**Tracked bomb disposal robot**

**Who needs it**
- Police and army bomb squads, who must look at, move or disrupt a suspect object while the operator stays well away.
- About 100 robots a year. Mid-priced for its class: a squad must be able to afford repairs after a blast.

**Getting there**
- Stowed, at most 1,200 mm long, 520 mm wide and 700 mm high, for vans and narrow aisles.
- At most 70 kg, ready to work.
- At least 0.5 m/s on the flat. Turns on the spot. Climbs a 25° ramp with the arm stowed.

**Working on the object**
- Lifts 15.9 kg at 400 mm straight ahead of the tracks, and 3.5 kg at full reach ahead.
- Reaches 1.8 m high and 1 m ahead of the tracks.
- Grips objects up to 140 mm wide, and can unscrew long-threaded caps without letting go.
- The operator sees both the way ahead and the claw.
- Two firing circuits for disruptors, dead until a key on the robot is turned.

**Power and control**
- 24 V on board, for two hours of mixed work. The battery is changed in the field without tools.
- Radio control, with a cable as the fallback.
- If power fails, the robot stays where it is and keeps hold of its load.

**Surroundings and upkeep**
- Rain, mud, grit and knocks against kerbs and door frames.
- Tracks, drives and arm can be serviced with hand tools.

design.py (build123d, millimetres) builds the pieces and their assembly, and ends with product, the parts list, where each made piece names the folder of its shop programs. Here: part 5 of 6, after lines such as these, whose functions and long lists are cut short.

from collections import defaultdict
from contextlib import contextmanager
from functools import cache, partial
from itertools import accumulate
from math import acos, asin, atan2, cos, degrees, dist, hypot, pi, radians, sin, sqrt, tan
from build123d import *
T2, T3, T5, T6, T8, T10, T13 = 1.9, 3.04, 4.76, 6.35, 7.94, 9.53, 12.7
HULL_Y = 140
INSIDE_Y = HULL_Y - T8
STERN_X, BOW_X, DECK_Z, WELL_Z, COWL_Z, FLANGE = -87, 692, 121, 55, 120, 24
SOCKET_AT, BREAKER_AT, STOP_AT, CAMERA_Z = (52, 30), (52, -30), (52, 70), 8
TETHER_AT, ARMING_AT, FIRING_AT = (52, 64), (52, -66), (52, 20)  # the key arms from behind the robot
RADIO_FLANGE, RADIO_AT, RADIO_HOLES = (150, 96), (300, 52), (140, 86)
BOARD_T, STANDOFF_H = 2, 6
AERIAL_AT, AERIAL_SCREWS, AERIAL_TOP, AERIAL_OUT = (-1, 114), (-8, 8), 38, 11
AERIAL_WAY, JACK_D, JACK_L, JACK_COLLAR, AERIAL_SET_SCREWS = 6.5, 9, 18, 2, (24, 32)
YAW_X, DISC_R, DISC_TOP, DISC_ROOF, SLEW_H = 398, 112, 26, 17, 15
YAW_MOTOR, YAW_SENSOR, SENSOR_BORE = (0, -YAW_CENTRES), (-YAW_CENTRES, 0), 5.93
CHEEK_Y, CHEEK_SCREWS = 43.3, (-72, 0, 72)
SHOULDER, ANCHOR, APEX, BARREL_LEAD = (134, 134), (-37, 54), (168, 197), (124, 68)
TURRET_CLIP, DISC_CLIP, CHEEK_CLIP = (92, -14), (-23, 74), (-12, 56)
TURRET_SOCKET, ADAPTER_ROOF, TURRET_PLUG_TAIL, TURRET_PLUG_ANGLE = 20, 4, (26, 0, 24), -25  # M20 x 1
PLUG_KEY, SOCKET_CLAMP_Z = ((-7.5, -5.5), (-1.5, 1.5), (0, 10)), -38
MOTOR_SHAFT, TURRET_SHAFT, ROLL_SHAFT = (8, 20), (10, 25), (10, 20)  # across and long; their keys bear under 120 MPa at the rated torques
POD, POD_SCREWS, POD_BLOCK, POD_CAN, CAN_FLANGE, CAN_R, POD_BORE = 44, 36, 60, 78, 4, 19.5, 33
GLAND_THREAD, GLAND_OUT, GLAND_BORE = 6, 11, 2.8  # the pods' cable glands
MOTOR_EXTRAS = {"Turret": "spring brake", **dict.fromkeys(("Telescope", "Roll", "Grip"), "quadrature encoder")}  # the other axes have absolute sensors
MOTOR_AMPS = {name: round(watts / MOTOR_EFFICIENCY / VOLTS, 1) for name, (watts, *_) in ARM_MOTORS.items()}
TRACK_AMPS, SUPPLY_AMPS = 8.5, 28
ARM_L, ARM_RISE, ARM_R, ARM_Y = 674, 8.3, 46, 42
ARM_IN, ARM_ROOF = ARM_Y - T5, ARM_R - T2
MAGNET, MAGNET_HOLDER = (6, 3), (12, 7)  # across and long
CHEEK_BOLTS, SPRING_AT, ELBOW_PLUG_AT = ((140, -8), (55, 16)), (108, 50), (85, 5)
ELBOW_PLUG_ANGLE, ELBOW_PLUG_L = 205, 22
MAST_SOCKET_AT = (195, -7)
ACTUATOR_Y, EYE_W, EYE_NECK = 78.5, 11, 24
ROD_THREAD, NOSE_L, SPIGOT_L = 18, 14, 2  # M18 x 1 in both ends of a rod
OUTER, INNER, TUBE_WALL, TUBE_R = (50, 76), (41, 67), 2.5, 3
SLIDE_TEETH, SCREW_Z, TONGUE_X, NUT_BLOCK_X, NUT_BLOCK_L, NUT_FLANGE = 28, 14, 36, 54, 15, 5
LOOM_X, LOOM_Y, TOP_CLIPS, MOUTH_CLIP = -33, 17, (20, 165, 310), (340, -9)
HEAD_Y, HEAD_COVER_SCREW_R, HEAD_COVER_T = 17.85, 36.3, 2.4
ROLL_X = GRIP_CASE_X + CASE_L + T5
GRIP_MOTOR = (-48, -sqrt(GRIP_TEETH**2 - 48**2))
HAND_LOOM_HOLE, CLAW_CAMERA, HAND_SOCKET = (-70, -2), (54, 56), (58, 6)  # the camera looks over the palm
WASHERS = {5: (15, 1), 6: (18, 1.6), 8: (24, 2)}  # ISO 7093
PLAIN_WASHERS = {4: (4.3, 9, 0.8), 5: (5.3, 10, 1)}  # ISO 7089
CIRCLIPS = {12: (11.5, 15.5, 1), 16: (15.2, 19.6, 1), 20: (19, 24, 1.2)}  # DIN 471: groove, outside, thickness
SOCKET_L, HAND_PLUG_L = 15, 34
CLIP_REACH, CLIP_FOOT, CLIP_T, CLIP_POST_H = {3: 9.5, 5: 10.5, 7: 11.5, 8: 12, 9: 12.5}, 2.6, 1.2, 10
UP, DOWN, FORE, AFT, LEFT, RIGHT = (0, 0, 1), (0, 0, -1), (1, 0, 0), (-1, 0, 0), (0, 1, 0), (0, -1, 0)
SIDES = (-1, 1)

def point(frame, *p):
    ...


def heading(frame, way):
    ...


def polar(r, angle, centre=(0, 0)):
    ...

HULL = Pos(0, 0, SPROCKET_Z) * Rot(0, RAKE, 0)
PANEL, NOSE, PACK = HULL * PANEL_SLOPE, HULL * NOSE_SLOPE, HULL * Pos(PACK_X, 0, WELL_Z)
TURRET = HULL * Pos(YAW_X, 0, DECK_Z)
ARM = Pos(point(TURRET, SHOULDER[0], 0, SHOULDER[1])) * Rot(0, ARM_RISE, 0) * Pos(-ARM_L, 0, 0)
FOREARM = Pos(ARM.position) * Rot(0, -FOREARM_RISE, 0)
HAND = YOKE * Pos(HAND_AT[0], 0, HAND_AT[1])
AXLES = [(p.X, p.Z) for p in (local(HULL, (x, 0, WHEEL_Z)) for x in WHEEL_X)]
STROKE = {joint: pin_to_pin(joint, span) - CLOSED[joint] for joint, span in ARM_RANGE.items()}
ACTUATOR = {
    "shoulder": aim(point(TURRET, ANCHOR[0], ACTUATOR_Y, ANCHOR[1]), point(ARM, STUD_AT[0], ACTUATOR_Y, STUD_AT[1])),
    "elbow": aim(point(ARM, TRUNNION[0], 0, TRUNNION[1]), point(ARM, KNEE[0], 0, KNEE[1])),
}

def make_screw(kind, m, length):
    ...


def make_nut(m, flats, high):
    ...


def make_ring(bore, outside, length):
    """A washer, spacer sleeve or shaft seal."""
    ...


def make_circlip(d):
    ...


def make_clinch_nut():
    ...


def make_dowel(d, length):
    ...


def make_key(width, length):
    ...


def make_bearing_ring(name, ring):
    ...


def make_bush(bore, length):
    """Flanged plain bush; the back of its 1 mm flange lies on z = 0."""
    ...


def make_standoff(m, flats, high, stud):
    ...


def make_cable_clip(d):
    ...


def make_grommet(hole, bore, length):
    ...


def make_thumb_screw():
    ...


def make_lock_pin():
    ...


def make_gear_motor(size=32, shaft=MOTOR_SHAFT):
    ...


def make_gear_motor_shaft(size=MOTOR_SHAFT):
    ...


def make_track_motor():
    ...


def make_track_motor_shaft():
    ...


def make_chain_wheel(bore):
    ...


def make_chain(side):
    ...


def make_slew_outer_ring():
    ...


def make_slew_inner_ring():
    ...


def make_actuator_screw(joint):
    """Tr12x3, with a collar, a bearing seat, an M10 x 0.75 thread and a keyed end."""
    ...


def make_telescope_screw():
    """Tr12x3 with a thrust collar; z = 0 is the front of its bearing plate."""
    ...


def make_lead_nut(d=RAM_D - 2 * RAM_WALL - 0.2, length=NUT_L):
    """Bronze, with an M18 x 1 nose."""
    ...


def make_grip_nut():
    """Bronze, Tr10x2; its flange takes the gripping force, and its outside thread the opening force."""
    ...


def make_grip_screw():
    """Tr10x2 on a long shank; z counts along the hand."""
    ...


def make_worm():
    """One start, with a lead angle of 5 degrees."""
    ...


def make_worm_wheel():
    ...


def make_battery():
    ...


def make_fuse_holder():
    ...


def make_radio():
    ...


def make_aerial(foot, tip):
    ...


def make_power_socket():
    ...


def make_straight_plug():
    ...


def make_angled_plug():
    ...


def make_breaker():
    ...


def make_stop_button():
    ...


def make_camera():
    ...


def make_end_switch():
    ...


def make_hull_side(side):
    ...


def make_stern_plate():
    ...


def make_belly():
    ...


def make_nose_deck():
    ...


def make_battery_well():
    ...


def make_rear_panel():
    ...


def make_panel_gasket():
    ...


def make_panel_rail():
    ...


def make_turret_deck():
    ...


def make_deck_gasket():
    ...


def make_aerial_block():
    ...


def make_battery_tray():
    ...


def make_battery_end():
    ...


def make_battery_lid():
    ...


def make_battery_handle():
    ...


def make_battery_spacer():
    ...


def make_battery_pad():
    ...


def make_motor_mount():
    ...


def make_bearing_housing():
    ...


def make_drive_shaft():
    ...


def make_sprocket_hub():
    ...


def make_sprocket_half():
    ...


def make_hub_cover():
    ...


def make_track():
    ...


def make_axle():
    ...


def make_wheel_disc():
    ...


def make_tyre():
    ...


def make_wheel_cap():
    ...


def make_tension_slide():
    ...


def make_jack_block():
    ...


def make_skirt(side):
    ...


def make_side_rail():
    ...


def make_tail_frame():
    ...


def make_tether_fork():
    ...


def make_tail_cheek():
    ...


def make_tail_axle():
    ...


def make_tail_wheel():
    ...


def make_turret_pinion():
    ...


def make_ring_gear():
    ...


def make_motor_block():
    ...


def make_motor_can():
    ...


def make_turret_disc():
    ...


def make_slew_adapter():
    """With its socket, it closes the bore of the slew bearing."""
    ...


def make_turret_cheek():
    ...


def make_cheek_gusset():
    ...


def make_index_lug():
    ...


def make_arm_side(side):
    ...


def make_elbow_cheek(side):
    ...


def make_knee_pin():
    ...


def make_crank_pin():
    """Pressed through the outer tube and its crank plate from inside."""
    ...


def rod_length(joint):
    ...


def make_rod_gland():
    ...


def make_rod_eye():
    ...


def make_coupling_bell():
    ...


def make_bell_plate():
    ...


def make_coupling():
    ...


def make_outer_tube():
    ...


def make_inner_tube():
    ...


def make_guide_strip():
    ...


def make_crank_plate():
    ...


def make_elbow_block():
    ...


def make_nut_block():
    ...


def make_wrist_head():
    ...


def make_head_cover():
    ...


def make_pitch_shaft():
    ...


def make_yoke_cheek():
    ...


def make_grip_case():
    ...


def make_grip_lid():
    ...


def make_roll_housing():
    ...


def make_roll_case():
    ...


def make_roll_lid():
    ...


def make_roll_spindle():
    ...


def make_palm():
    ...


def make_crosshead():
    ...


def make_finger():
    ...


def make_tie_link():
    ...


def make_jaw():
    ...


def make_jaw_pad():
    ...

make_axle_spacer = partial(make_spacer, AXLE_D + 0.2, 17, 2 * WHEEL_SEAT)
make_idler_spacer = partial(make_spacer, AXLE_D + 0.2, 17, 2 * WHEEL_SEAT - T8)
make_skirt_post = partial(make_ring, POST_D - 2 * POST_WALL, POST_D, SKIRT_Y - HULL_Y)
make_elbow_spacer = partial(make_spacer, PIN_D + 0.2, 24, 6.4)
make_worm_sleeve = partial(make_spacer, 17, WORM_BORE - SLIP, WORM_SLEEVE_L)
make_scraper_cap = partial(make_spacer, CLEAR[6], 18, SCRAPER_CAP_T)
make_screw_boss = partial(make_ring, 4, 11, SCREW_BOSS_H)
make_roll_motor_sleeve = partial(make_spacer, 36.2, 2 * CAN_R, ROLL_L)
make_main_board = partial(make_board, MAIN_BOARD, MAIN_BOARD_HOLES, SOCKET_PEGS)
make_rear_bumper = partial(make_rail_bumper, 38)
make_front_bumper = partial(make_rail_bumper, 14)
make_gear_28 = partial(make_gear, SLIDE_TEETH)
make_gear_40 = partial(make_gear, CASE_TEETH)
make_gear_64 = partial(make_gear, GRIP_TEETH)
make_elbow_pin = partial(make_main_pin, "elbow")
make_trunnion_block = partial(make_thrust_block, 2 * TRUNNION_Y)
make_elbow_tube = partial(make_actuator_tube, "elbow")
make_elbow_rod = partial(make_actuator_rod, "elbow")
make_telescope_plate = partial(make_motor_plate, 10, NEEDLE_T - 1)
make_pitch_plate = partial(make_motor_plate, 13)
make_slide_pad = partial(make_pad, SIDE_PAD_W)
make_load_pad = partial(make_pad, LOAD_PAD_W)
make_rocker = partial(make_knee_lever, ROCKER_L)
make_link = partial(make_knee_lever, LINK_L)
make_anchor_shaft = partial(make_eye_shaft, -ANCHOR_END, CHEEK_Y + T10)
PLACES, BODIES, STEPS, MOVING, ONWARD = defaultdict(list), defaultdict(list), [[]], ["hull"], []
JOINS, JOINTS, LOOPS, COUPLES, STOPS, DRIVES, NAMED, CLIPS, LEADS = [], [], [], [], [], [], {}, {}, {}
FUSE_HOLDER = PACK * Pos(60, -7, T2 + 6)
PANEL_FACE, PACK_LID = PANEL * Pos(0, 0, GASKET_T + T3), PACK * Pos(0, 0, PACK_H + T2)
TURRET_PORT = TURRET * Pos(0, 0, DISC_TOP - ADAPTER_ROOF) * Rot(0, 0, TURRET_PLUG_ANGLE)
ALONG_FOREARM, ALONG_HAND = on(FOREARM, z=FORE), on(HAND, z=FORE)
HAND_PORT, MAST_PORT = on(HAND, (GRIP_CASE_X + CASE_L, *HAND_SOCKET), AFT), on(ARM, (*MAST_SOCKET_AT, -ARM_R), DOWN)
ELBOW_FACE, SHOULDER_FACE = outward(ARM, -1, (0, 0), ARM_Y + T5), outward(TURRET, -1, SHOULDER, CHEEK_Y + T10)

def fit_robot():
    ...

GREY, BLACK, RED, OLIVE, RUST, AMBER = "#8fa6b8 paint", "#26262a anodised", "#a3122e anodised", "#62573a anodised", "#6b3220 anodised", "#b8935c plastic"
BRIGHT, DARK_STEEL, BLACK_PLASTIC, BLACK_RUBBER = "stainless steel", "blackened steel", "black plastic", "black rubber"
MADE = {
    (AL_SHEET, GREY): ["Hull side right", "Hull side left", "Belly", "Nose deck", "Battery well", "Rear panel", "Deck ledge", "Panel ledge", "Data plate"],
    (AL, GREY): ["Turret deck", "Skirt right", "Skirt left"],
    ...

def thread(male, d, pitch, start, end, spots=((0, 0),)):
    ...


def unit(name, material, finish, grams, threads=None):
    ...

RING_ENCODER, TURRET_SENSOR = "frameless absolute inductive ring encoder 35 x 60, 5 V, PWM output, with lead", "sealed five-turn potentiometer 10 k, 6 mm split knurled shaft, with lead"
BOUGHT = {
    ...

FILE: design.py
    "Magnet": {"bought": "MAGNET 6x3"},
    **{f"Circlip {d}": {**unit(f"shaft circlip DIN 471 {d} x {t}", "spring steel", DARK_STEEL, round(d * d * t / 340, 1)), "flexible": True} for d, (_, _, t) in CIRCLIPS.items()},
    "Panel nut": unit("panel nut M16x1, 19 across flats", "brass", "nickel", 3, thread(False, 16, 1, 0, 3)),
    "Standoff": unit("male-female hexagon standoff M3 x 6 + 4, brass", "brass", "brass", 1.3, thread(True, 3, 0.5, 0, -4) + thread(False, 3, 0.5, STANDOFF_H, 1)),
    **{f"Cable clip {d}": unit(f"nylon P-clip {d} mm, 10 wide, M4, black", "PA6", BLACK_PLASTIC, 0.7) for d in CLIP_REACH},
    "Cable gland": unit("cable gland M6 for cables of 2 to 3.2 mm, IP68, black", "brass", DARK_STEEL, 3, thread(True, GLAND_THREAD, 1, 0, POD_BORE / 2 - CAN_R)),
    "Breather": unit("vent plug M3 with water-repellent PTFE membrane, IP67, stainless", "stainless steel", BRIGHT, 0.5, thread(True, 3, 0.5, 0, -3)),
    "Rod wiper": unit("double-lip rod wiper 22 x 28 x 5, NBR in a steel case", "rubber NBR", BLACK_RUBBER, 3),
    "Loom grommet": unit("push-in rubber cable bush for a 9 mm hole", "rubber EPDM", BLACK_RUBBER, 0.4),
    "Fuse holder": unit("blade fuse 35 A, 32 V, in a capped holder with AWG10 leads", "PA6", BLACK_PLASTIC, 12),
    "Thumb screw": unit("knurled thumb screw M5x100", "steel", BLACK_PLASTIC, 24, thread(True, 5, 0.8, -75, -100)),
    "Lock pin": unit("ball detent pin 8 x 60 with pull tab", "steel", "#7d7a5c paint", 45),
    "Battery": unit("sealed lead-acid battery 12 V 10 Ah, 151 x 65 x 111", "ABS", BLACK_PLASTIC, 3250),
    "Radio": unit("video and data radio 12 V 6 W, in flanged case", "aluminium", "aluminium", 320),
    "Video aerial": unit("whip aerial 2.4 GHz with SMA plug", "TPU", "#34363c plastic", 22, thread(False, 6.35, 0.706, 0, 7.5)),
    "Data aerial": unit("whip aerial 900 MHz with SMA plug", "TPU", BLACK_PLASTIC, 22, thread(False, 6.35, 0.706, 0, 7.5)),
    "Aerial jack": unit("sealed SMA panel jack with coax lead", "brass", "nickel", 13, thread(True, 6.35, 0.706, JACK_COLLAR, JACK_COLLAR + 7)),
    **{f"{name} socket": unit(f"keyed push-pull panel socket, {poles} poles, 5 A, IP68 unmated", "brass", "nickel", 18, thread(True, 16, 1, 0, -SOCKET_L))
       for name, poles in (("Firing", 4), ("Accessory", 6), ("Tether", 8), ("Hand", 16))},
    "Hand plug": unit("keyed push-pull cable plug, 16 poles, 5 A, IP68", "brass", "nickel", 20),
    "Turret socket": unit("keyed push-pull panel socket with O-ring and clamping backshell, 6 power and 6 signal poles, 10 A, IP68 unmated", "brass", "nickel", 50, thread(True, TURRET_SOCKET, 1, 0, 10)),
    "Turret plug": unit("keyed push-pull cable plug, angled, 6 power and 6 signal poles, 10 A, IP68", "brass", DARK_STEEL, 45),
    "Socket nut": unit("panel nut M20x1, 24 across flats", "brass", "nickel", 6, thread(False, TURRET_SOCKET, 1, 0, 4)),
    "Arming switch": unit("sealed key switch, M16 bush, normally open, 4 A, key free only when off, with leads", "zinc", "nickel", 30, thread(True, 16, 1, 0, -14)),
    "Turret sensor": unit(TURRET_SENSOR, "PBT", BLACK_PLASTIC, 18, thread(True, 10, 0.75, 0, -11.5)),
    "Turret sensor shaft": unit(TURRET_SENSOR, "stainless steel", BRIGHT, 5),
    "Sensor nut": unit("panel nut M10x0.75, 14 across flats", "brass", "nickel", 1.5, thread(False, 10, 0.75, 0, 2)),
    "Pitch encoder": unit(RING_ENCODER, "FR4", "green plastic", 11),
    "Pitch encoder rotor": unit(RING_ENCODER, "FR4", "green plastic", 6),
    "Hood screw": unit("thread-forming screw for plastics 3 x 8, stainless", "stainless steel", BRIGHT, 0.6, thread(True, 3, -1.34, 0, -8)),
    "Power socket": unit("circular panel socket, 2 poles, 30 A, IP67", "brass", "nickel", 22, thread(True, 16, 1, 0, -15) + thread(True, 16, 1, 2, 9)),
    "Straight plug": unit("circular cable plug, 2 poles, 30 A, IP67", "zinc", "nickel", 40, thread(False, 16, 1, 2, 9)),
    "Angled plug": unit("circular cable plug, angled, 2 poles, 30 A, IP67", "zinc", "#3a343c paint", 55, thread(False, 16, 1, 2, 9)),
    "Breaker": unit("toggle circuit breaker and main switch 30 A, thermal, 32 V DC, with boot", "PA6", "grey plastic", 55, thread(True, 16, 1, 0, 12)),
    "Stop button": unit("sealed latching mushroom stop switch, M16 bush, normally closed, 3 A, with leads", "PA6", "red plastic", 22, thread(True, 16, 1, 0, -14)),
    "Camera": unit("colour bullet camera 12 V 1.5 W with 90 degree lens and LED ring, IP67", "aluminium", BLACK, 35, thread(True, 16, 1, 0, -14)),
    "Angle sensor": unit("magnetic angle sensor 5 V, PWM output, flanged, with solder tags", "aluminium", "aluminium", 20),
    "End switch": unit("flanged inductive proximity switch 12 mm, 10 to 30 V, NPN, flush, ferrous only: 2.5 mm on steel, blind to aluminium, with lead", "PA6", BLACK_PLASTIC, 12),
    "Elbow connector": unit("angled bulkhead connector M8, 3 poles", "brass", "nickel", 25, thread(True, 8, 1, 0, -T5)),
}
STANDARDS = {"Cap": "ISO4762", "Button": "ISO7380", "Sunk": "ISO10642", "Set": "ISO4026"}
PLANNED_THREADS = {
    "Rod eye": thread(True, ROD_THREAD, 1, -EYE_NECK - NOSE_L, -EYE_NECK - 3),
    **{f"{name.capitalize()} rod": thread(False, ROD_THREAD, 1, 0, 17) + thread(False, ROD_THREAD, 1, rod_length(name), rod_length(name) - 17) for name in STROKE},
}


def piece_list():
    made = {name: {"folder": name.lower().replace(" ", "_"), "material": material, "finish": finish} for (material, finish), names in MADE.items() for name in names}
    for name, threads in PLANNED_THREADS.items():
        made[name]["threads"] = threads
    fasteners = {name: {"bought": f"{STANDARDS[name.split()[0]]} {name.split()[-1]}", "finish": "zinc steel" if name.startswith("Cap") else BRIGHT}
                 for name in PLACES if name.split()[0] in STANDARDS and name not in BOUGHT}
    return {**made, **BOUGHT, **fasteners}


# Wiring
# VBAT  24 V 30 A   two batteries in series with a 35 A fuse between them, outside cable, thermal breaker (the main switch), main board J1.
#                   Both controllers read their motors' currents and keep the sum under 28 A, but for the tracks' 34 A peaks of 10 s
# VLOG  24 V 3 A    fuse F1: stop loop and both boards' converters, so that sensors, counts and cameras live through a stop
# RUN   24 V 1 A    through the stop button (J4): relay K1 and both track brakes, which close when it opens
# VM    24 V 30 A   through K1 and a 15 A fuse each: two interlocked MOSFET bridges, which comparators limit to 17 A; track motors on J2 and J3
# VARM  24 V 20 A   VM through the self-resetting breaker F2 and three pairs of the slew loom (J7) and arm loom: arm board, the turret's brake and
#                   one DRV8245 (40 milliohm) for each of the seven motors, which take 18 A together; a resistor sets each one's limit
# FIRE  24 V 4 A    VM through a 5 A fuse and the arming key (J10): the firing relays' coils and contacts. A second processor works arming relay K2;
#                   K3 and K4 keep two firing pairs (J8) shorted and cut off on both poles until fired, each behind 12 ohms (2 A) and a fuse of its own
# +12V  2 A         a converter on each board: radio (J5), nose camera (J6), claw camera, mast camera, end switch, and through a 0.5 A fuse the tether
#                   spool (J9), which has its own RS-485 port and both pictures
# +5V   1 A         a converter on each board: controllers, RS-485 links, tilt sensor, encoders and angle sensors
# Turret, shoulder, elbow and pitch have absolute sensors. The telescope homes inward on its switch, the grip on its current with the pads together.

def motor_nets(name):
    extras = {"spring brake": ["BRAKE_FEED", "BRAKE_COIL"], "quadrature encoder": ["+5V", "GND", f"{name.upper()}_PULSE_A", f"{name.upper()}_PULSE_B"]}
    return {name: [f"{name.upper()}_A", f"{name.upper()}_B", *extras.get(MOTOR_EXTRAS.get(name.capitalize()), [])]}


def sensor_nets(name):
    return ["+5V", "GND", f"{name.upper()}_ANGLE"]


def port_nets(supply, video):
    """Three twisted pairs in a screen."""
    return [supply, "GND", "BUS_P", "BUS_N", video, "GND"]


ARM_SUPPLY = 3 * ["VARM"] + 3 * ["GND"]
BUS = {"arm supply": ARM_SUPPLY, "bus": port_nets("VLOG", "ARM_VIDEO")}
BUS_CONTACTS = {"amps": 8.5, "mm2": 0.85}  # the Micro-Fit contacts for AWG18
SOCKETS = {  # what each plug leads to, pin by pin
    "Main board": {
        "J1": {"supply": ["GND", "VBAT"]},
        "J2": {"right track": ["RIGHT_A", "RIGHT_B", "RUN", "RIGHT_BRAKE"]},
        "J3": {"left track": ["LEFT_A", "LEFT_B", "RUN", "LEFT_BRAKE"]},
        "J4": {"stop button": ["VLOG", "RUN"]},
        "J5": {"radio": ["+12V", "GND", "RADIO_RX", "RADIO_TX", "NOSE_VIDEO", "GND", "ARM_VIDEO", "GND"]},
        "J6": {"nose camera": ["+12V", "GND", "NOSE_VIDEO", "GND"]},
        "J7": BUS,
        "J8": {"firing socket": ["FIRE1_P", "FIRE1_N", "FIRE2_P", "FIRE2_N"]},
        "J9": {"tether socket": ["TETHER_12V", "GND", "TETHER_P", "TETHER_N", "TETHER_NOSE", "GND", "TETHER_ARM", "GND"]},
        "J10": {"arming switch": ["KEY_FEED", "FIRE"]},
    },
    "Arm board": {
        "J1": {**BUS, "shoulder sensor": sensor_nets("shoulder"), "turret sensor": sensor_nets("turret"), **motor_nets("turret"), **motor_nets("shoulder")},
        "J2": motor_nets("elbow"),
        "J3": {**motor_nets("telescope"), **motor_nets("pitch"), **motor_nets("roll"), "end switch": ["+12V", "GND", "END_SWITCH"],
               "claw camera": ["+12V", "GND", "CLAW_VIDEO", "GND"], "pitch sensor": sensor_nets("pitch"), **motor_nets("grip")},
        "J4": {"elbow socket": sensor_nets("elbow"), "mast socket": port_nets("+12V", "MAST_VIDEO")},
    },
}
HAND_UNITS = {name: SOCKETS["Arm board"]["J3"][name] for name in ("roll", "grip", "claw camera")}  # behind the hand's plug
TURRET_UNITS = {name: SOCKETS["Arm board"]["J1"][name] for name in ("shoulder sensor", "turret sensor", "turret")}  # behind the coupler on the turret
SIGNALS = [(colour, 0.02) for colour in ("orange", "grey", "white", "green")]
CAMERA_CORES = [("red", 0.15), ("black", 0.15), *SIGNALS[:2]]


def motor_cable(name, amps):
    cores, mm2 = len(motor_nets(name)[name]), 0.34 if amps > 3 else 0.22
    if cores == 2:
        return f"2x{mm2} PTFE robot cable", 2.6 if amps > 3 else 2.3, [("brown", amps), ("blue", amps)]
    return f"{cores}x0.08 PTFE robot cable", {4: 2.5, 6: 2.7}[cores], [("brown AWG24", amps), ("blue AWG24", amps), *SIGNALS]


CABLES = {  # kind, diameter, and each core's colour and amps; screens end on the second core at the board
    **dict.fromkeys(("right track", "left track"), ("4x1.3 PTFE cable", 6, [("brown AWG14", TRACK_AMPS), ("blue AWG14", TRACK_AMPS), ("yellow", 0.2), ("violet", 0.2)])),
    **dict.fromkeys(("nose camera", "claw camera"), ("4x0.08 screened twisted-pair PTFE robot cable", 2.5, CAMERA_CORES)),
    **dict.fromkeys(("turret sensor", "shoulder sensor", "elbow sensor", "elbow socket", "pitch sensor", "end switch"), ("3x0.08 PTFE robot cable", 2, SIGNALS)),
    **dict.fromkeys(("bus", "mast socket"), ("6x0.08 screened twisted-pair PTFE robot cable", 3.1, [("red AWG24", 0.7), ("black AWG24", 0.7), *SIGNALS])),
    "stop button": ("2x0.34 PTFE cable", 2.9, [("red", 0.5), ("yellow", 0.5)]),
    "arming switch": ("2x0.5 PTFE cable", 3.3, [("red", 4), ("orange", 4)]),
    "firing socket": ("4x0.34 screened twisted-pair PTFE cable", 3.7, [(colour, 2) for colour in ("red", "black", "yellow", "blue")]),
    **dict.fromkeys(("radio", "tether socket"), ("8x0.14 screened twisted-pair PTFE cable", 3.8, [("red", 0.5), ("black", 0.5), *SIGNALS, ("yellow", 0.02), ("blue", 0.02)])),
    **{name.lower(): motor_cable(name.lower(), amps) for name, amps in MOTOR_AMPS.items()},
}
UNDER_WELL = WELL_Z - T3


def end(unit_copy, by, frame, at, out, **more):
    return {"on": unit_copy, "by": by, "at": point(frame, *at), "out": heading(frame, out).normalized(), **more}


def hold(frame, at, along, **how):
    return {"at": point(frame, *at), "along": heading(frame, along), **how}


def taped(copy, frame, at, along=FORE, **when):
    return hold(frame, at, along, by="tape", on=copy, **when)


def led(frame, *points):
    return [point(frame, *p) for p in points]


def bare(*via):
    return {"via": list(via)}


def braided(*via):
    return {"via": list(via), "cover": "braid"}


def cable(name, nets, first_pin=1, to=None, far_pin=1):
    kind, d, cores = CABLES[name]
    return {"kind": kind, "d": d, "from": "plug", "to": to or name, "cores": [[net, str(first_pin + k), str(far_pin + k), *cores[k]] for k, net in enumerate(nets)]}


def first_pins(units):
    return dict(zip(units, accumulate(map(len, units.values()), initial=1)))


def harness(name, units, plug, after, runs, ends=None, holds=None, onward=None):
    """Ends and holds that aren't given are the units' leads and the clips. onward: the far plug and pin of cables that don't end at their unit."""
    stops = [stop for run in runs for stop in run["via"] if isinstance(stop, str)]
    return {"name": name, "after": after, "runs": runs,
            "ends": {"plug": plug, **{s: LEADS[s] for s in stops if s in LEADS}, **(ends or {})},
            "holds": {**{s: CLIPS[s] for s in stops if s in CLIPS}, **(holds or {})},
            "cables": [cable(to, units[to], pin, *(onward or {}).get(to, ())) for to, pin in first_pins(units).items() if to in CABLES]}


def loom(name, board, ref, *how, **more):
    """The harness of one of a board's plugs. The arm board is plugged up before the belly carries it into its cover."""
    units, when = SOCKETS[board][ref], {"after": f"{board}-1"} if board == "Arm board" else {}
    plug = {"board": f"{board}-1", "ref": ref, "fitted_in_place": True, "keyed": "marked sleeve", **when, **(BUS_CONTACTS if "bus" in units else {})}
    return harness(name, units, plug, *how, **more)


def power_wire(name, net, colour, after, a, b, *via):
    return {"name": name, "after": after, "ends": {"a": a, "b": b}, "runs": [["a", *via, "b"]], "wires": [[net, "a.1", "b.1", f"AWG10 {colour} PTFE", SUPPLY_AMPS]]}


def supply_harnesses():
    tab = lambda s, z: end(f"Battery-{1 + (s > 0)}", "spade 6.3", PACK, (s * 52, s * 10.4, T2 + z), (-s, 0, 0), amps=30, mm2=6)
    fuse = lambda z: end("Fuse holder-1", "lead", FUSE_HOLDER, (-10, 0, z), AFT)
    lug = lambda s: end("Power socket-2", "solder", PACK_LID, (3 * s, 0, -15), DOWN)
    stud = lambda y: end("Breaker-1", "solder", PANEL_FACE, (BREAKER_AT[0], BREAKER_AT[1] + y, -T3 - 36), DOWN)
    pole = lambda y: end("Power socket-1", "solder", PANEL_FACE, (SOCKET_AT[0], SOCKET_AT[1] + y, -15), DOWN)
    supply = loom("Supply", "Main board", "J1", "@rear panel",
                  [braided("plug", 140, *led(HULL, (241, 70, 75), (215, 25, 52)), "front", 145, "rear"), bare("rear", 95, *led(HULL, (-5, 25, 52)), "supply"),
                   bare("rear", 100, *led(HULL, (15, -5, 46), (-5, -38, 50)), "breaker")],
                  {"supply": pole(3), "breaker": stud(-12)}, {n: taped("Battery well-1", HULL, (x, 15, UNDER_WELL - 3.6)) for n, x in (("front", 178), ("rear", 36))})
    supply["wires"] = [["GND", "plug.1", "supply.1", "AWG10 black PTFE", SUPPLY_AMPS], ["VBAT", "plug.2", "breaker.1", "AWG10 red PTFE", SUPPLY_AMPS]]
    supply["ends"]["plug"]["mm2"] = 5.5  # the XT60's solder cups take AWG10
    return [
        power_wire("Fuse in", "FUSE_IN", "blue", "Battery-2", fuse(9), tab(-1, 15), 90),
        power_wire("Fuse out", "FUSE_OUT", "blue", "Battery-2", fuse(27), tab(1, 15), 75, *led(PACK, (25, -7, 35), (14, 2, 26))),
        *[power_wire(f"Battery {name}", net, colour, "Battery-2", tab(s, 50), lug(s), 75, *led(PACK, (s * 25, s * 9, 40), (s * 13, s * 5, 28)))
          for s, name, net, colour in ((1, "plus", "PACK", "red"), (-1, "minus", "GND", "black"))],
        {"name": "Battery cable", "after": "Straight plug-1",
         "ends": {"pack": end("Power socket-2", "M17 2", PACK_LID, (-23, 0, 39), AFT, drawn="Angled plug-1", amps=30, mm2=6),
                  "hull": end("Power socket-1", "M17 2", PANEL_FACE, (*SOCKET_AT, 46), UP, drawn="Straight plug-1", amps=30, mm2=6)},
         "runs": [["pack", 220, *led(HULL, (10, 14, 173), (-60, 28, 176), (-92, 30, 154)), "hull"]],
         "cables": [{"kind": "2x6 PTFE cable", "d": 8.4, "from": "pack", "to": "hull", "cores": [["PACK", "1", "1", "red", SUPPLY_AMPS], ["GND", "2", "2", "black", SUPPLY_AMPS]]}]},
        power_wire("Breaker feed", "PACK", "red", "Breaker-1", pole(-3), stud(12), 95, *led(PANEL_FACE, (SOCKET_AT[0], 25, -45), (SOCKET_AT[0], 3, -62))),
        supply,
    ]


def hull_harnesses():
    well = lambda x, y, r, along=FORE: taped("Battery well-1", HULL, (x, y, UNDER_WELL - r), along)
    wall = lambda x, z: taped("Hull side left-1", HULL, (x, INSIDE_Y - 1.6, z))
    aerials = ((-1, "Video aerial", -75, 42, 152, 85), (1, "Data aerial", 45, 24, 172, 215))
    return [
        loom("Right track", "Main board", "J2", "Stop button-1", [bare("plug", 117, *led(HULL, (238, 72, 48)), "a", 54, "b", 48, "right track")], holds={"a": well(180, 78, 3.1), "b": well(128, 78, 3.1)}),
        loom("Left track", "Main board", "J3", "Stop button-1", [bare("plug", 133, "a", 150, *led(HULL, (215, -70, 5)), "left track")],
             holds={"a": taped("Belly-1", HULL, (235, 0, -33.5), LEFT)}),
        loom("Stop", "Main board", "J4", "Stop button-1", [bare("plug", 100, *led(HULL, (448, 88, 38), (476, 70, 36)), "stop button")],
             {"stop button": end("Stop button-1", "lead", NOSE, (*STOP_AT, -28), DOWN)}),
        loom("Radio", "Main board", "J5", "Stop button-1", [bare("plug", 135, "a", 52, "b", 150, *led(HULL, (360, -75, 15), (392, -105, 35)), "radio")],
             {"radio": end("Radio-1", "JST XH 8", HULL, (RADIO_AT[0] + 60, 14 - INSIDE_Y, 40), FORE, row=heading(HULL, UP))},
             {n: hold(HULL, (AXLES[1][0], y, AXLES[1][1] + 8), LEFT, tie="Axle-2") for n, y in (("a", 10), ("b", -40))}),
        loom("Nose camera", "Main board", "J6", "Stop button-1", [bare("plug", 95, *led(HULL, (458, 98, 24)), "a", 51, "b", 118, *led(HULL, (615, 110, 8)), "c", 110, *led(HULL, (645, 15, 14)), "nose camera")],
             {"nose camera": end("Camera-1", "lead", HULL, (BOW_X - 14, 0, CAMERA_Z), AFT)}, {"a": wall(510, 18), "b": wall(560, 18), "c": taped("Belly-1", HULL, (630, 75, -17.4), LEFT)}),
        loom("Firing", "Main board", "J8", "Firing socket-1", [bare("plug", 140, *led(HULL, (448, 70, 66), (478, 26, 46)), "firing socket")],
             {"firing socket": end("Firing socket-1", "solder", NOSE, (*FIRING_AT, -SOCKET_L), DOWN, pitch=1.6)}),
        loom("Tether", "Main board", "J9", "@rear panel", [bare("plug", 205, *led(HULL, (305, 68, 25)), "a", 140, "b", 95, *led(HULL, (-10, 62, 52)), "tether socket")],
             {"tether socket": end("Tether socket-1", "solder", PANEL_FACE, (*TETHER_AT, -SOCKET_L), DOWN, pitch=1.4)}, {"a": well(174, 60, 2.1), "b": well(36, 60, 2.1)}),
        loom("Arming", "Main board", "J10", "@rear panel", [bare("plug", 260, *led(HULL, (315, 60, 75), (235, -40, 52)), "a", 140, "b", 80, *led(HULL, (-5, -62, 50)), "arming switch")],
             {"arming switch": end("Arming switch-1", "lead", PANEL_FACE, (*ARMING_AT, -28), DOWN)}, {"a": well(174, -58, 1.8), "b": well(36, -58, 1.8)}),
        *[{"name": f"{aerial} lead", "after": "Data aerial-1",
           "ends": {"aerial": LEADS[aerial], "radio": end("Radio-1", "SMA", HULL, (RADIO_AT[0] - 60, 14 - INSIDE_Y, z), AFT, fitted_in_place=True, keyed="marked sleeve")},
           "holds": {"a": well(34, y, 1.2), "b": well(165, y, 1.2)},
           "runs": [["aerial", first, *led(HULL, (AERIAL_AT[0], s * (HULL_Y + 8), AERIAL_AT[1] + 3), (AERIAL_AT[0], s * 122, AERIAL_AT[1]), (2, s * 95, 85), (6, y + s * 10, 60)), "a", 135, "b", last, "radio"]],
           "cables": [{"kind": "coax", "d": 1.8, "from": "aerial", "to": "radio"}]} for s, aerial, y, z, first, last in aerials],
    ]


def arm_supply(to):
    amps = round(sum(MOTOR_AMPS.values()) / ARM_SUPPLY.count("VARM"), 1)
    return {"wires": [[net, f"plug.{k}", f"{to}.{k}", f"AWG18 {'black' if net == 'GND' else 'red'} PTFE", amps] for k, net in enumerate(ARM_SUPPLY, 1)]}


def coupler(name, units, copy, frame, at, way):
    """Both halves of a sealed inline pair between the arm loom and a lead."""
    by = f"push-pull {sum(map(len, units.values()))}"
    return [end(copy, by, frame, at, Vector(way) * s, mates=mate) for s, mate in zip(SIDES, (f"{name.capitalize()} lead.plug", f"Arm loom.{name} coupler"))]

def turret_harnesses():
    """Hull, turret, arm and shoulder actuator each have their own; the arm comes off at three plugs."""
    ram, bus_pin, clip_y, beside = ACTUATOR["shoulder"], first_pins(BUS)["bus"], TURRET_CLIP[1] - CLIP_REACH[9], 6.5 - CHEEK_Y
    to_turret, turret_plug = coupler("turret", TURRET_UNITS, "Turret cheek-1", TURRET, (2, beside, 38), AFT)
    to_shoulder, shoulder_plug = coupler("shoulder", motor_nets("shoulder"), "Motor block-3", ram, (28, POD / 2 + 6.5, 102), UP)
    return [
        loom("Slew loom", "Main board", "J7", "Stop button-1", [
            bare("plug", 80, "axle", 318, *led(TURRET, (35, 25, -124), (10, 0, -118), (-25, 15, -105), (-65, 25, -90), (-65, -15, -75), (-25, -25, -60), (-2, -2, -35)), "backshell", 27, "socket"),
        ], {"socket": end("Turret socket-1", "solder", TURRET_PORT, (0, 0, -10), DOWN, pitch=1.3)},
            {"axle": hold(HULL, (AXLES[2][0], 55, AXLES[2][1] + 9.6), LEFT, tie="Axle-3"), "backshell": hold(TURRET_PORT, (0, 0, SOCKET_CLAMP_Z), UP, by="Turret socket-1")},
            {"bus": ("socket", bus_pin)}) | arm_supply("socket"),
        loom("Arm loom", "Arm board", "J1", "Angle sensor-1", [
            braided("plug", 110, *led(ARM, (322, -26, 2), (348, -25, 0), (368, -22, -19)), "front loom", 61, "belly right", 150, *led(ARM, (510, -29, -38)), "arm",
                    233, *led(TURRET, (120, -30, 100), (160, -28, 66), (125, -26, 33)), "turret clip", 16.1, "fork"),
            bare("fork", 60, "turret plug"),
            bare("fork", 44, "turret coupler"),
            bare("fork", 168, *led(TURRET, (52, -8, 38), (46, 30, 52), (36, 53, 53), (-3, 57, 32)), "disc", 118, *led(TURRET, (-5, 107, 36), (-25, 119, 58)), "actuator", 47, "shoulder coupler"),
        ], {"turret plug": end("Turret socket-1", "push-pull 12", TURRET_PORT, TURRET_PLUG_TAIL, FORE, drawn="Turret plug-1", **BUS_CONTACTS), "turret coupler": to_turret, "shoulder coupler": to_shoulder},
            {"fork": hold(TURRET, (TURRET_CLIP[0] - 16, clip_y, DISC_TOP + 6), FORE)},
            {"bus": ("turret plug", bus_pin), "shoulder": ("shoulder coupler", 1), **{name: ("turret coupler", pin) for name, pin in first_pins(TURRET_UNITS).items()}}) | arm_supply("turret plug"),
        harness("Turret lead", TURRET_UNITS, turret_plug, "Angle sensor-1", [
            bare("plug", 12, "fork", 82, *led(TURRET, (-60, beside, 52), (-42, -38, 67)), "turret cheek"),
            bare("fork", 52, "turret sensor"),
            bare("turret cheek", 205, *led(TURRET, (90, -36, 64), (BARREL_LEAD[0], -46, BARREL_LEAD[1]), (138, -60, 85)), "shoulder sensor"),
            bare("turret cheek", 166, *led(TURRET, (45, -50, 56), (72, -88, 56)), "barrel", 126, *led(TURRET, (70, -80, 135)), "can", 80, *led(TURRET, (-45, -73, 143)), "turret gland", 15, "turret"),
        ], holds={"fork": hold(TURRET, (-44, beside, 38), FORE),
                  "barrel": taped("Shoulder barrel-1", SHOULDER_FACE, (-35.7, -38, 44), LEFT, after="Shoulder barrel-1"),
                  "can": taped("Motor can-1", TURRET, (0, YAW_MOTOR[1] + CAN_R + 1.4, 136))}),
        harness("Shoulder lead", motor_nets("shoulder"), shoulder_plug, "Actuator foot-1", [bare("plug", 68, *led(ram, (30, 40, 148), (37, 52, 163)), "shoulder gland", 15, "shoulder")]),
    ]


def arm_harnesses():
    plug, ram = ELBOW_FACE * Pos(*ELBOW_PLUG_AT) * Rot(0, 0, ELBOW_PLUG_ANGLE), ACTUATOR["elbow"]
    along_motor = lambda name, x, r: taped(f"{name} motor-1", FOREARM, (x, *polar(r + 1.4, -47, (0, -SCREW_Z))), after=f"{name} motor-1")
    in_groove = lambda copy, x, z: taped(copy, FOREARM, (x, 13.9, z), after=copy)
    return [
        loom("Elbow motor", "Arm board", "J2", "@arm belly",
             [bare("plug", 85, *led(ARM, (356, 25, -4)), "front lead", 65, "belly left", 160, *led(ARM, (530, 28, -25)), "motor", 75, *led(ARM, (630, 28, 3)), "elbow")],
             holds={"motor": hold(ram, (0, 16.8, -125), UP, tie="Elbow motor-1")}),
        loom("Elbow socket", "Arm board", "J4", "@arm belly",
             [bare("plug", 90, *led(ARM, (280, -26, -2), (255, -23, -15)), "rear lead", 48, "belly rear", 75, "side", 72, *led(ARM, (90, -35.5, -25)), "elbow socket"), bare("rear lead", 39, "mast socket")],
             {"elbow socket": end("Elbow connector-1", "solder", ARM, (ELBOW_PLUG_AT[0], 1.6 - ARM_IN, ELBOW_PLUG_AT[1] - 3), DOWN, row=heading(ARM, FORE), pitch=1.2),
              "mast socket": end("Accessory socket-1", "solder", ARM, (*MAST_SOCKET_AT, SOCKET_L + 1 - ARM_R), (1, -0.6, 0.35), pitch=1.4)},
             {"belly rear": taped("Arm belly-1", ARM, (190, -26, 1.3 - ARM_ROOF)), "side": taped("Arm side right-1", ARM, (120, 1.3 - ARM_IN, -40))}),
        {"name": "Elbow sensor", "after": "Elbow cover-1", "runs": [bare("elbow sensor", 55, *led(ELBOW_FACE, (42, 0, 5)), "plug")],
         "ends": {"elbow sensor": LEADS["elbow sensor"], "plug": end("Elbow connector-1", "solder", plug, (ELBOW_PLUG_L, 0, 12), FORE, pitch=1.2)},
         "cables": [cable("elbow sensor", sensor_nets("elbow"))]},
        loom("Forearm loom", "Arm board", "J3", "@arm belly", [
            braided("plug", 105, *led(ARM, (290, 26, -2), (268, 25, -3), (250, 22, -20)), "rear loom", 37, "belly", 255, *led(ARM, (120, 17, -40), (50, 17, -70), (-8, 17, -68)), "heel",
                    132, *led(FOREARM, (LOOM_X, LOOM_Y, 25), (-20, LOOM_Y, 47)), "forearm 1", 145.3, "forearm 2", 145.3, "forearm 3",
                    116, *led(FOREARM, (338, LOOM_Y + 4, 45), (360, 30, 30), (362, 32, 0)), "mouth", 435, *led(FOREARM, (190, 32, -21), (160, 33, 3), (190, 34, 27), (300, 35, 27)), "head",
                    205, *led(HAND, (-8, 48, 10)), "hand plug"),
            bare("heel", 28, "groove", 42.1, "tongue", 40.2, "gearbox", 60.1, "motor", 24, "telescope"),
            bare("forearm 3", 96, *led(FOREARM, (330, 5, 43), (333, -21, 40), (332, -27, 29)), "flank", 50, "end switch"),
            bare("head", 65, *led(FOREARM, (389, 38, 16), (380, 36, 4), (377, 26, -3)), "cheek", 27, "way", 78.2, "pitch gearbox", 58.1, "pitch motor", 27.2, "pitch"),
            bare("head", 46, *led(FOREARM, (393, 39, 32), (388, 30, 38)), "pitch sensor"),
        ], {"hand plug": end("Hand socket-1", "push-pull 16", HAND_PORT, (0, 0, HAND_PLUG_L), UP, drawn="Hand plug-1", fitted_in_place=True)},
            {"heel": hold(FOREARM, (LOOM_X, LOOM_Y, -31), UP, by="glue", on="Elbow block-1"),  # a bead of silicone, which peels out
             "groove": in_groove("Elbow block-1", -12, -25), "tongue": in_groove("Elbow block-1", 30, -27.3), "way": in_groove("Wrist head-1", 365, -27.5),
             "gearbox": along_motor("Telescope", 70, 16), "motor": along_motor("Telescope", 130, 15), "pitch gearbox": along_motor("Pitch", 287, 16), "pitch motor": along_motor("Pitch", 229, 15),
             "flank": taped("Outer tube-1", FOREARM, (332, -OUTER[0] / 2 - 1.3, 16), UP), "cheek": taped("Wrist head-1", FOREARM, (380, HEAD_Y + 1.3, -14), UP)},
            {name: ("hand plug", pin) for name, pin in first_pins(HAND_UNITS).items()}),
        harness("Hand loom", HAND_UNITS, end("Hand socket-1", "solder", HAND_PORT, (0, 0, -SOCKET_L), DOWN, pitch=0.8), "Hand plug-1", [  # potted at the socket
            bare("plug", 13, "hand fork", 80, *led(HAND, (116, 36, -18)), "housing", 155, *led(HAND, (108, -50, -18), (90, -70, -3), (62, *HAND_LOOM_HOLE)), "hood fork"),
            bare("hand fork", 125, *led(HAND, (122, 45, 22), (108, 14, 38)), "case top", 105, *led(HAND, (30, 20, 44), (32, 48, 54)), "claw camera"),
            bare("hood fork", 80, *led(HAND, (-10, -68, 0), (-14, -58, 10)), "roll"),
            bare("hood fork", 120, *led(HAND, (-20, -54, -4), (-45, GRIP_MOTOR[0], 0), (-68, GRIP_MOTOR[0], 1)), "grip gland", 15, "grip"),
        ], {"claw camera": end("Camera-2", "lead", ALONG_HAND, (*CLAW_CAMERA, ROLL_X - 14), DOWN)},
            {"hand fork": hold(HAND, (100, *HAND_SOCKET), FORE), "hood fork": hold(HAND, (25, *HAND_LOOM_HOLE), FORE),
             "housing": taped("Roll housing-1", HAND, (112, 0, -28.4), LEFT), "case top": taped("Grip case-1", HAND, (60, 8, 38.5))}),
    ]


def harnesses():
    return [*supply_harnesses(), *hull_harnesses(), *turret_harnesses(), *arm_harnesses()]


if __name__ == "__main__":
    fit_robot()
    assembly = Compound(children=[
        *[place * make_belly() for place in PLACES["Belly"]],  # Belly
        *[place * make_clinch_nut() for place in PLACES["Clinch nut"]],  # Clinch nut
        *[place * make_hull_side(-1) for place in PLACES["Hull side right"]],  # Hull side right
        *[place * make_hull_side(1) for place in PLACES["Hull side left"]],  # Hull side left
        *[place * make_battery_well() for place in PLACES["Battery well"]],  # Battery well
        *[place * make_nose_deck() for place in PLACES["Nose deck"]],  # Nose deck
        *[place * make_tail_cheek() for place in PLACES["Tail cheek"]],  # Tail cheek
        *[place * make_stern_plate() for place in PLACES["Stern plate"]],  # Stern plate
        *[place * make_screw("Cap", 6, 20) for place in PLACES["Cap screw M6x20"]],  # Cap screw M6x20
        *[place * make_tail_frame() for place in PLACES["Tail frame"]],  # Tail frame
        *[place * make_tether_fork() for place in PLACES["Tether fork"]],  # Tether fork
        *[place * make_screw("Cap", 4, 14) for place in PLACES["Cap screw M4x14"]],  # Cap screw M4x14
        *[place * make_tail_axle() for place in PLACES["Tail axle"]],  # Tail axle
        *[place * make_tail_wheel() for place in PLACES["Tail wheel"]],  # Tail wheel
        *[place * make_ring(5.4, *WASHERS[5]) for place in PLACES["Washer M5"]],  # Washer M5
        *[place * make_screw("Button", 5, 10) for place in PLACES["Button screw M5x10"]],  # Button screw M5x10
        *[place * make_dowel(8, 50) for place in PLACES["Dowel 8x50"]],  # Dowel 8x50
        *[place * make_lock_pin() for place in PLACES["Lock pin"]],  # Lock pin
        *[place * make_camera() for place in PLACES["Camera"]],  # Camera
        *[place * make_nut(16, 19, 3) for place in PLACES["Panel nut"]],  # Panel nut
        *[place * make_bearing_housing() for place in PLACES["Bearing housing"]],  # Bearing housing
        *[place * make_ring(25, 40, 7) for place in PLACES["Shaft seal"]],  # Shaft seal
        *[place * make_bearing_ring("6004", "outer") for place in PLACES["Bearing 6004 outer ring"]],  # Bearing 6004 outer ring
        *[place * make_bearing_ring("6004", "inner") for place in PLACES["Bearing 6004 inner ring"]],  # Bearing 6004 inner ring
        *[place * make_drive_shaft() for place in PLACES["Drive shaft"]],  # Drive shaft
        *[place * make_key(6, 20) for place in PLACES["Key 6x20"]],  # Key 6x20
        *[place * make_screw("Cap", 5, 14) for place in PLACES["Cap screw M5x14"]],  # Cap screw M5x14
        *[place * make_chain_wheel(20) for place in PLACES["Drive chain wheel"]],  # Drive chain wheel
        *[place * make_ring(8.4, *WASHERS[8]) for place in PLACES["Washer M8"]],  # Washer M8
        *[place * make_screw("Button", 8, 16) for place in PLACES["Button screw M8x16"]],  # Button screw M8x16
        *[place * make_motor_mount() for place in PLACES["Motor mount"]],  # Motor mount
        *[place * make_track_motor() for place in PLACES["Track motor"]],  # Track motor
        *[place * make_track_motor_shaft() for place in PLACES["Track motor shaft"]],  # Track motor shaft
        *[place * make_screw("Button", 5, 16) for place in PLACES["Button screw M5x16"]],  # Button screw M5x16
        *[place * make_chain_wheel(15) for place in PLACES["Motor chain wheel"]],  # Motor chain wheel
        *[place * make_ring(6.4, *WASHERS[6]) for place in PLACES["Washer M6"]],  # Washer M6
        *[place * make_screw("Button", 6, 12) for place in PLACES["Button screw M6x12"]],  # Button screw M6x12
        *[place * make_chain(-1) for place in PLACES["Chain right"]],  # Chain right
        *[place * make_chain(1) for place in PLACES["Chain left"]],  # Chain left
        *[place * make_axle() for place in PLACES["Axle"]],  # Axle
        *[place * make_standoff(3, 5.5, STANDOFF_H, 4) for place in PLACES["Standoff"]],  # Standoff
        *[place * make_main_board() for place in PLACES["Main board"]],  # Main board
        *[place * make_screw("Button", 3, 6) for place in PLACES["Button screw M3x6"]],  # Button screw M3x6
        *[place * make_radio() for place in PLACES["Radio"]],  # Radio
        *[place * make_stop_button() for place in PLACES["Stop button"]],  # Stop button
        *[place * make_aerial_block() for place in PLACES["Aerial block"]],  # Aerial block
        *[place * make_screw("Button", 4, 30) for place in PLACES["Button screw M4x30"]],  # Button screw M4x30
        *[place * make_aerial(5.5, 4) for place in PLACES["Video aerial"]],  # Video aerial
        *[place * make_aerial(7.5, 2.5) for place in PLACES["Data aerial"]],  # Data aerial
        *[place * make_panel_gasket() for place in PLACES["Panel gasket"]],  # Panel gasket
        *[place * make_ring(*PLAIN_WASHERS[5]) for place in PLACES["Plain washer M5"]],  # Plain washer M5
        *[place * make_rear_panel() for place in PLACES["Rear panel"]],  # Rear panel
        *[place * make_panel_rail() for place in PLACES["Panel rail"]],  # Panel rail
        *[place * make_screw("Button", 4, 10) for place in PLACES["Button screw M4x10"]],  # Button screw M4x10
        *[place * make_power_socket() for place in PLACES["Power socket"]],  # Power socket
        *[place * make_breaker() for place in PLACES["Breaker"]],  # Breaker
        *[place * make_sprocket_hub() for place in PLACES["Sprocket hub"]],  # Sprocket hub
        *[place * make_sprocket_half() for place in PLACES["Sprocket half"]],  # Sprocket half
        *[place * make_axle_spacer() for place in PLACES["Axle spacer"]],  # Axle spacer
        *[place * make_wheel_disc() for place in PLACES["Wheel disc"]],  # Wheel disc
        *[place * make_tyre() for place in PLACES["Tyre"]],  # Tyre
        *[place * make_bearing_ring("6001", "outer") for place in PLACES["Bearing 6001 outer ring"]],  # Bearing 6001 outer ring
        *[place * make_bearing_ring("6001", "inner") for place in PLACES["Bearing 6001 inner ring"]],  # Bearing 6001 inner ring
        *[place * make_tension_slide() for place in PLACES["Tension slide"]],  # Tension slide
        *[place * make_screw("Button", 6, 16) for place in PLACES["Button screw M6x16"]],  # Button screw M6x16
        *[place * make_idler_spacer() for place in PLACES["Idler spacer"]],  # Idler spacer
        *[place * make_jack_block() for place in PLACES["Jack block"]],  # Jack block
        *[place * make_screw("Set", 6, 40) for place in PLACES["Set screw M6x40"]],  # Set screw M6x40
        *[place * make_nut(6, 10, 5.2) for place in PLACES["Nut M6"]],  # Nut M6
        *[place * make_screw("Button", 5, 20) for place in PLACES["Button screw M5x20"]],  # Button screw M5x20
        *[place * make_track() for place in PLACES["Track"]],  # Track
        *[place * make_hub_cover() for place in PLACES["Hub cover"]],  # Hub cover
        *[place * make_screw("Button", 4, 35) for place in PLACES["Button screw M4x35"]],  # Button screw M4x35
        *[place * make_wheel_cap() for place in PLACES["Wheel cap"]],  # Wheel cap
        *[place * make_skirt_post() for place in PLACES["Skirt post"]],  # Skirt post
        *[place * make_scraper_cap() for place in PLACES["Scraper cap"]],  # Scraper cap
        *[place * make_skirt(-1) for place in PLACES["Skirt right"]],  # Skirt right
        *[place * make_side_rail() for place in PLACES["Side rail"]],  # Side rail
        *[place * make_screw("Sunk", 4, 10) for place in PLACES["Sunk screw M4x10"]],  # Sunk screw M4x10
        *[place * make_screw("Sunk", 3, 6) for place in PLACES["Sunk screw M3x6"]],  # Sunk screw M3x6
        *[place * make_rear_bumper() for place in PLACES["Rear bumper"]],  # Rear bumper
        *[place * make_screw("Cap", 3, 12) for place in PLACES["Cap screw M3x12"]],  # Cap screw M3x12
        *[place * make_front_bumper() for place in PLACES["Front bumper"]],  # Front bumper
        *[place * make_skirt(1) for place in PLACES["Skirt left"]],  # Skirt left
        *[place * make_battery_tray() for place in PLACES["Battery tray"]],  # Battery tray
        *[place * make_battery_spacer() for place in PLACES["Battery spacer"]],  # Battery spacer
        *[place * make_fuse_holder() for place in PLACES["Fuse holder"]],  # Fuse holder
        *[place * make_battery_end() for place in PLACES["Battery end"]],  # Battery end
        *[place * make_battery() for place in PLACES["Battery"]],  # Battery
        *[place * make_battery_lid() for place in PLACES["Battery lid"]],  # Battery lid
        *[place * make_battery_pad() for place in PLACES["Battery pad"]],  # Battery pad
        *[place * make_battery_handle() for place in PLACES["Battery handle"]],  # Battery handle
        *[place * make_screw("Button", 4, 25) for place in PLACES["Button screw M4x25"]],  # Button screw M4x25
        *[place * make_thumb_screw() for place in PLACES["Thumb screw"]],  # Thumb screw
        *[place * make_angled_plug() for place in PLACES["Angled plug"]],  # Angled plug
        *[place * make_straight_plug() for place in PLACES["Straight plug"]],  # Straight plug
        *[place * make_deck_gasket() for place in PLACES["Deck gasket"]],  # Deck gasket
        *[place * make_turret_deck() for place in PLACES["Turret deck"]],  # Turret deck
        *[place * make_screw("Cap", 5, 8) for place in PLACES["Cap screw M5x8"]],  # Cap screw M5x8
        *[place * make_ring_gear() for place in PLACES["Ring gear"]],  # Ring gear
        *[place * make_screw("Cap", 4, 16) for place in PLACES["Cap screw M4x16"]],  # Cap screw M4x16
        *[place * make_slew_outer_ring() for place in PLACES["Slew bearing outer ring"]],  # Slew bearing outer ring
        *[place * make_slew_inner_ring() for place in PLACES["Slew bearing inner ring"]],  # Slew bearing inner ring
        *[place * make_screw("Cap", 5, 16) for place in PLACES["Cap screw M5x16"]],  # Cap screw M5x16
        *[place * make_slew_adapter() for place in PLACES["Slew adapter"]],  # Slew adapter
        *[place * make_turret_disc() for place in PLACES["Turret disc"]],  # Turret disc
        *[place * make_dowel(8, 24) for place in PLACES["Dowel 8x24"]],  # Dowel 8x24
        *[place * make_turret_cheek() for place in PLACES["Turret cheek"]],  # Turret cheek
        *[place * make_bush(16, 12) for place in PLACES["Bush 16x12"]],  # Bush 16x12
        *[place * make_screw("Sunk", 5, 20) for place in PLACES["Sunk screw M5x20"]],  # Sunk screw M5x20
        *[place * make_cheek_gusset() for place in PLACES["Cheek gusset"]],  # Cheek gusset
        *[place * make_index_lug() for place in PLACES["Index lug"]],  # Index lug
        *[place * make_gear_motor(36, TURRET_SHAFT) for place in PLACES["Turret motor"]],  # Turret motor
        *[place * make_gear_motor_shaft(TURRET_SHAFT) for place in PLACES["Turret motor shaft"]],  # Turret motor shaft
        *[place * make_turret_pinion() for place in PLACES["Turret pinion"]],  # Turret pinion
        *[place * make_motor_block() for place in PLACES["Motor block"]],  # Motor block
        *[place * make_motor_can() for place in PLACES["Motor can"]],  # Motor can
        *[place * make_screw("Cap", 4, 70) for place in PLACES["Cap screw M4x70"]],  # Cap screw M4x70
        *[place * make_screw("Cap", 5, 20) for place in PLACES["Cap screw M5x20"]],  # Cap screw M5x20
        *[place * make_screw("Button", 4, 8) for place in PLACES["Button screw M4x8"]],  # Button screw M4x8
        *[place * make_cable_clip(7) for place in PLACES["Cable clip 7"]],  # Cable clip 7
        *[place * make_cable_clip(3) for place in PLACES["Cable clip 3"]],  # Cable clip 3
        *[place * make_anchor_shaft() for place in PLACES["Anchor shaft"]],  # Anchor shaft
        *[place * make_trunnion_block() for place in PLACES["Trunnion block"]],  # Trunnion block
        *[place * make_bearing_ring("3200", "outer") for place in PLACES["Bearing 3200 outer ring"]],  # Bearing 3200 outer ring
        *[place * make_bearing_ring("3200", "inner") for place in PLACES["Bearing 3200 inner ring"]],  # Bearing 3200 inner ring
        *[place * make_actuator_screw("elbow") for place in PLACES["Elbow lead screw"]],  # Elbow lead screw
        *[place * make_nut(10, 16, 5) for place in PLACES["Thrust nut"]],  # Thrust nut
        *[place * make_lead_nut() for place in PLACES["Elbow lead nut"]],  # Elbow lead nut
        *[place * make_elbow_rod() for place in PLACES["Elbow rod"]],  # Elbow rod
        *[place * make_elbow_tube() for place in PLACES["Elbow tube"]],  # Elbow tube
        *[place * make_rod_gland() for place in PLACES["Rod gland"]],  # Rod gland
        *[place * make_rod_eye() for place in PLACES["Rod eye"]],  # Rod eye
        *[place * make_bush(14, 12) for place in PLACES["Bush 14x12"]],  # Bush 14x12
        *[place * make_dowel(10, 20) for place in PLACES["Dowel 10x20"]],  # Dowel 10x20
        *[place * make_coupling() for place in PLACES["Coupling"]],  # Coupling
        *[place * make_coupling_bell() for place in PLACES["Coupling bell"]],  # Coupling bell
        *[place * make_bell_plate() for place in PLACES["Bell plate"]],  # Bell plate
        *[place * make_gear_motor() for place in PLACES["Elbow motor"]],  # Elbow motor
        *[place * make_gear_motor_shaft() for place in PLACES["Elbow motor shaft"]],  # Elbow motor shaft
        *[place * make_screw("Sunk", 3, 10) for place in PLACES["Sunk screw M3x10"]],  # Sunk screw M3x10
        *[place * make_screw("Cap", 4, 80) for place in PLACES["Cap screw M4x80"]],  # Cap screw M4x80
        *[place * make_knee_pin() for place in PLACES["Knee pin"]],  # Knee pin
        *[place * make_rocker() for place in PLACES["Rocker"]],  # Rocker
        *[place * make_outer_tube() for place in PLACES["Outer tube"]],  # Outer tube
        *[place * make_crank_plate() for place in PLACES["Crank plate"]],  # Crank plate
        *[place * make_screw_boss() for place in PLACES["Screw boss"]],  # Screw boss
        *[place * make_crank_pin() for place in PLACES["Crank pin"]],  # Crank pin
        *[place * make_guide_strip() for place in PLACES["Guide strip"]],  # Guide strip
        *[place * make_screw("Button", 3, 4) for place in PLACES["Button screw M3x4"]],  # Button screw M3x4
        *[place * make_slide_pad() for place in PLACES["Slide pad"]],  # Slide pad
        *[place * make_load_pad() for place in PLACES["Load pad"]],  # Load pad
        *[place * make_end_switch() for place in PLACES["End switch"]],  # End switch
        *[place * make_inner_tube() for place in PLACES["Inner tube"]],  # Inner tube
        *[place * make_nut_block() for place in PLACES["Nut block"]],  # Nut block
        *[place * make_lead_nut(22, NUT_FLANGE) for place in PLACES["Telescope lead nut"]],  # Telescope lead nut
        *[place * make_screw("Sunk", 3, 8) for place in PLACES["Sunk screw M3x8"]],  # Sunk screw M3x8
        *[place * make_telescope_plate() for place in PLACES["Telescope plate"]],  # Telescope plate
        *[place * make_gear_motor() for place in PLACES["Telescope motor"]],  # Telescope motor
        *[place * make_gear_motor_shaft() for place in PLACES["Telescope motor shaft"]],  # Telescope motor shaft
        *[place * make_screw("Sunk", 3, 16) for place in PLACES["Sunk screw M3x16"]],  # Sunk screw M3x16
        *[place * make_gear_28() for place in PLACES["Gear 28"]],  # Gear 28
        *[place * make_telescope_screw() for place in PLACES["Telescope lead screw"]],  # Telescope lead screw
        *[place * make_elbow_block() for place in PLACES["Elbow block"]],  # Elbow block
        *[place * make_screw("Cap", 3, 16) for place in PLACES["Cap screw M3x16"]],  # Cap screw M3x16
        *[place * make_wrist_head() for place in PLACES["Wrist head"]],  # Wrist head
        *[place * make_bush(8, 9.5) for place in PLACES["Bush 8x9.5"]],  # Bush 8x9.5
        *[place * make_worm() for place in PLACES["Worm"]],  # Worm
        *[place * make_worm_sleeve() for place in PLACES["Worm sleeve"]],  # Worm sleeve
        *[place * make_bearing_ring("6902", "outer") for place in PLACES["Bearing 6902 outer ring"]],  # Bearing 6902 outer ring
        *[place * make_bearing_ring("6902", "inner") for place in PLACES["Bearing 6902 inner ring"]],  # Bearing 6902 inner ring
        *[place * make_pitch_shaft() for place in PLACES["Pitch shaft"]],  # Pitch shaft
        *[place * make_worm_wheel() for place in PLACES["Worm wheel"]],  # Worm wheel
        *[place * make_head_cover() for place in PLACES["Head cover"]],  # Head cover
        *[place * make_screw("Button", 3, 8) for place in PLACES["Button screw M3x8"]],  # Button screw M3x8
        *[place * make_pitch_plate() for place in PLACES["Pitch plate"]],  # Pitch plate
        *[place * make_gear_motor() for place in PLACES["Pitch motor"]],  # Pitch motor
        *[place * make_gear_motor_shaft() for place in PLACES["Pitch motor shaft"]],  # Pitch motor shaft
        *[place * make_standoff(4, 7, CLIP_POST_H, 8) for place in PLACES["Clip standoff"]],  # Clip standoff
        *[place * make_yoke_cheek() for place in PLACES["Yoke cheek"]],  # Yoke cheek
        *[place * make_grip_case() for place in PLACES["Grip case"]],  # Grip case
        *[place * make_gear_motor() for place in PLACES["Grip motor"]],  # Grip motor
        *[place * make_gear_motor_shaft() for place in PLACES["Grip motor shaft"]],  # Grip motor shaft
        *[place * make_screw("Button", 3, 10) for place in PLACES["Button screw M3x10"]],  # Button screw M3x10
        *[place * make_gear_64() for place in PLACES["Gear 64"]],  # Gear 64
        *[place * make_roll_housing() for place in PLACES["Roll housing"]],  # Roll housing
        *[place * make_bearing_ring("6804", "outer") for place in PLACES["Bearing 6804 outer ring"]],  # Bearing 6804 outer ring
        *[place * make_bearing_ring("6804", "inner") for place in PLACES["Bearing 6804 inner ring"]],  # Bearing 6804 inner ring
        *[place * make_grip_lid() for place in PLACES["Grip lid"]],  # Grip lid
        *[place * make_grommet(9, 6, 4.5) for place in PLACES["Loom grommet"]],  # Loom grommet
        *[place * make_screw("Sunk", 4, 12) for place in PLACES["Sunk screw M4x12"]],  # Sunk screw M4x12
        *[place * make_roll_motor_sleeve() for place in PLACES["Roll motor sleeve"]],  # Roll motor sleeve
        *[place * make_roll_case() for place in PLACES["Roll case"]],  # Roll case
        *[place * make_gear_motor(36, ROLL_SHAFT) for place in PLACES["Roll motor"]],  # Roll motor
        *[place * make_gear_motor_shaft(ROLL_SHAFT) for place in PLACES["Roll motor shaft"]],  # Roll motor shaft
        *[place * make_gear_40() for place in PLACES["Gear 40"]],  # Gear 40
        *[place * make_roll_spindle() for place in PLACES["Roll spindle"]],  # Roll spindle
        *[place * make_circlip(20) for place in PLACES["Circlip 20"]],  # Circlip 20
        *[place * make_roll_lid() for place in PLACES["Roll lid"]],  # Roll lid
        *[place * make_grip_screw() for place in PLACES["Grip screw"]],  # Grip screw
        *[place * make_screw("Sunk", 4, 25) for place in PLACES["Sunk screw M4x25"]],  # Sunk screw M4x25
        *[place * make_ring(*PLAIN_WASHERS[4]) for place in PLACES["Plain washer M4"]],  # Plain washer M4
        *[place * make_palm() for place in PLACES["Palm"]],  # Palm
        *[place * make_screw("Sunk", 4, 16) for place in PLACES["Sunk screw M4x16"]],  # Sunk screw M4x16
        *[place * make_grip_nut() for place in PLACES["Grip nut"]],  # Grip nut
        *[place * make_crosshead() for place in PLACES["Crosshead"]],  # Crosshead
        *[place * make_jaw() for place in PLACES["Jaw"]],  # Jaw
        *[place * make_jaw_pad() for place in PLACES["Jaw pad"]],  # Jaw pad
        *[place * make_finger() for place in PLACES["Finger"]],  # Finger
        *[place * make_dowel(5, 30) for place in PLACES["Dowel 5x30"]],  # Dowel 5x30
        *[place * make_tie_link() for place in PLACES["Tie link"]],  # Tie link
        *[place * make_dowel(5, 40) for place in PLACES["Dowel 5x40"]],  # Dowel 5x40
        *[place * make_elbow_pin() for place in PLACES["Elbow pin"]],  # Elbow pin
        *[place * make_dowel(*MAGNET) for place in PLACES["Magnet"]],  # Magnet
        *[place * make_screw("Set", 6, 12) for place in PLACES["Set screw M6x12"]],  # Set screw M6x12
        *[place * make_link() for place in PLACES["Link"]],  # Link
        *[place * make_circlip(12) for place in PLACES["Circlip 12"]],  # Circlip 12
        *[place * make_elbow_spacer() for place in PLACES["Elbow spacer"]],  # Elbow spacer
        *[place * make_arm_side(-1) for place in PLACES["Arm side right"]],  # Arm side right
        *[place * make_elbow_cheek(-1) for place in PLACES["Elbow cheek right"]],  # Elbow cheek right
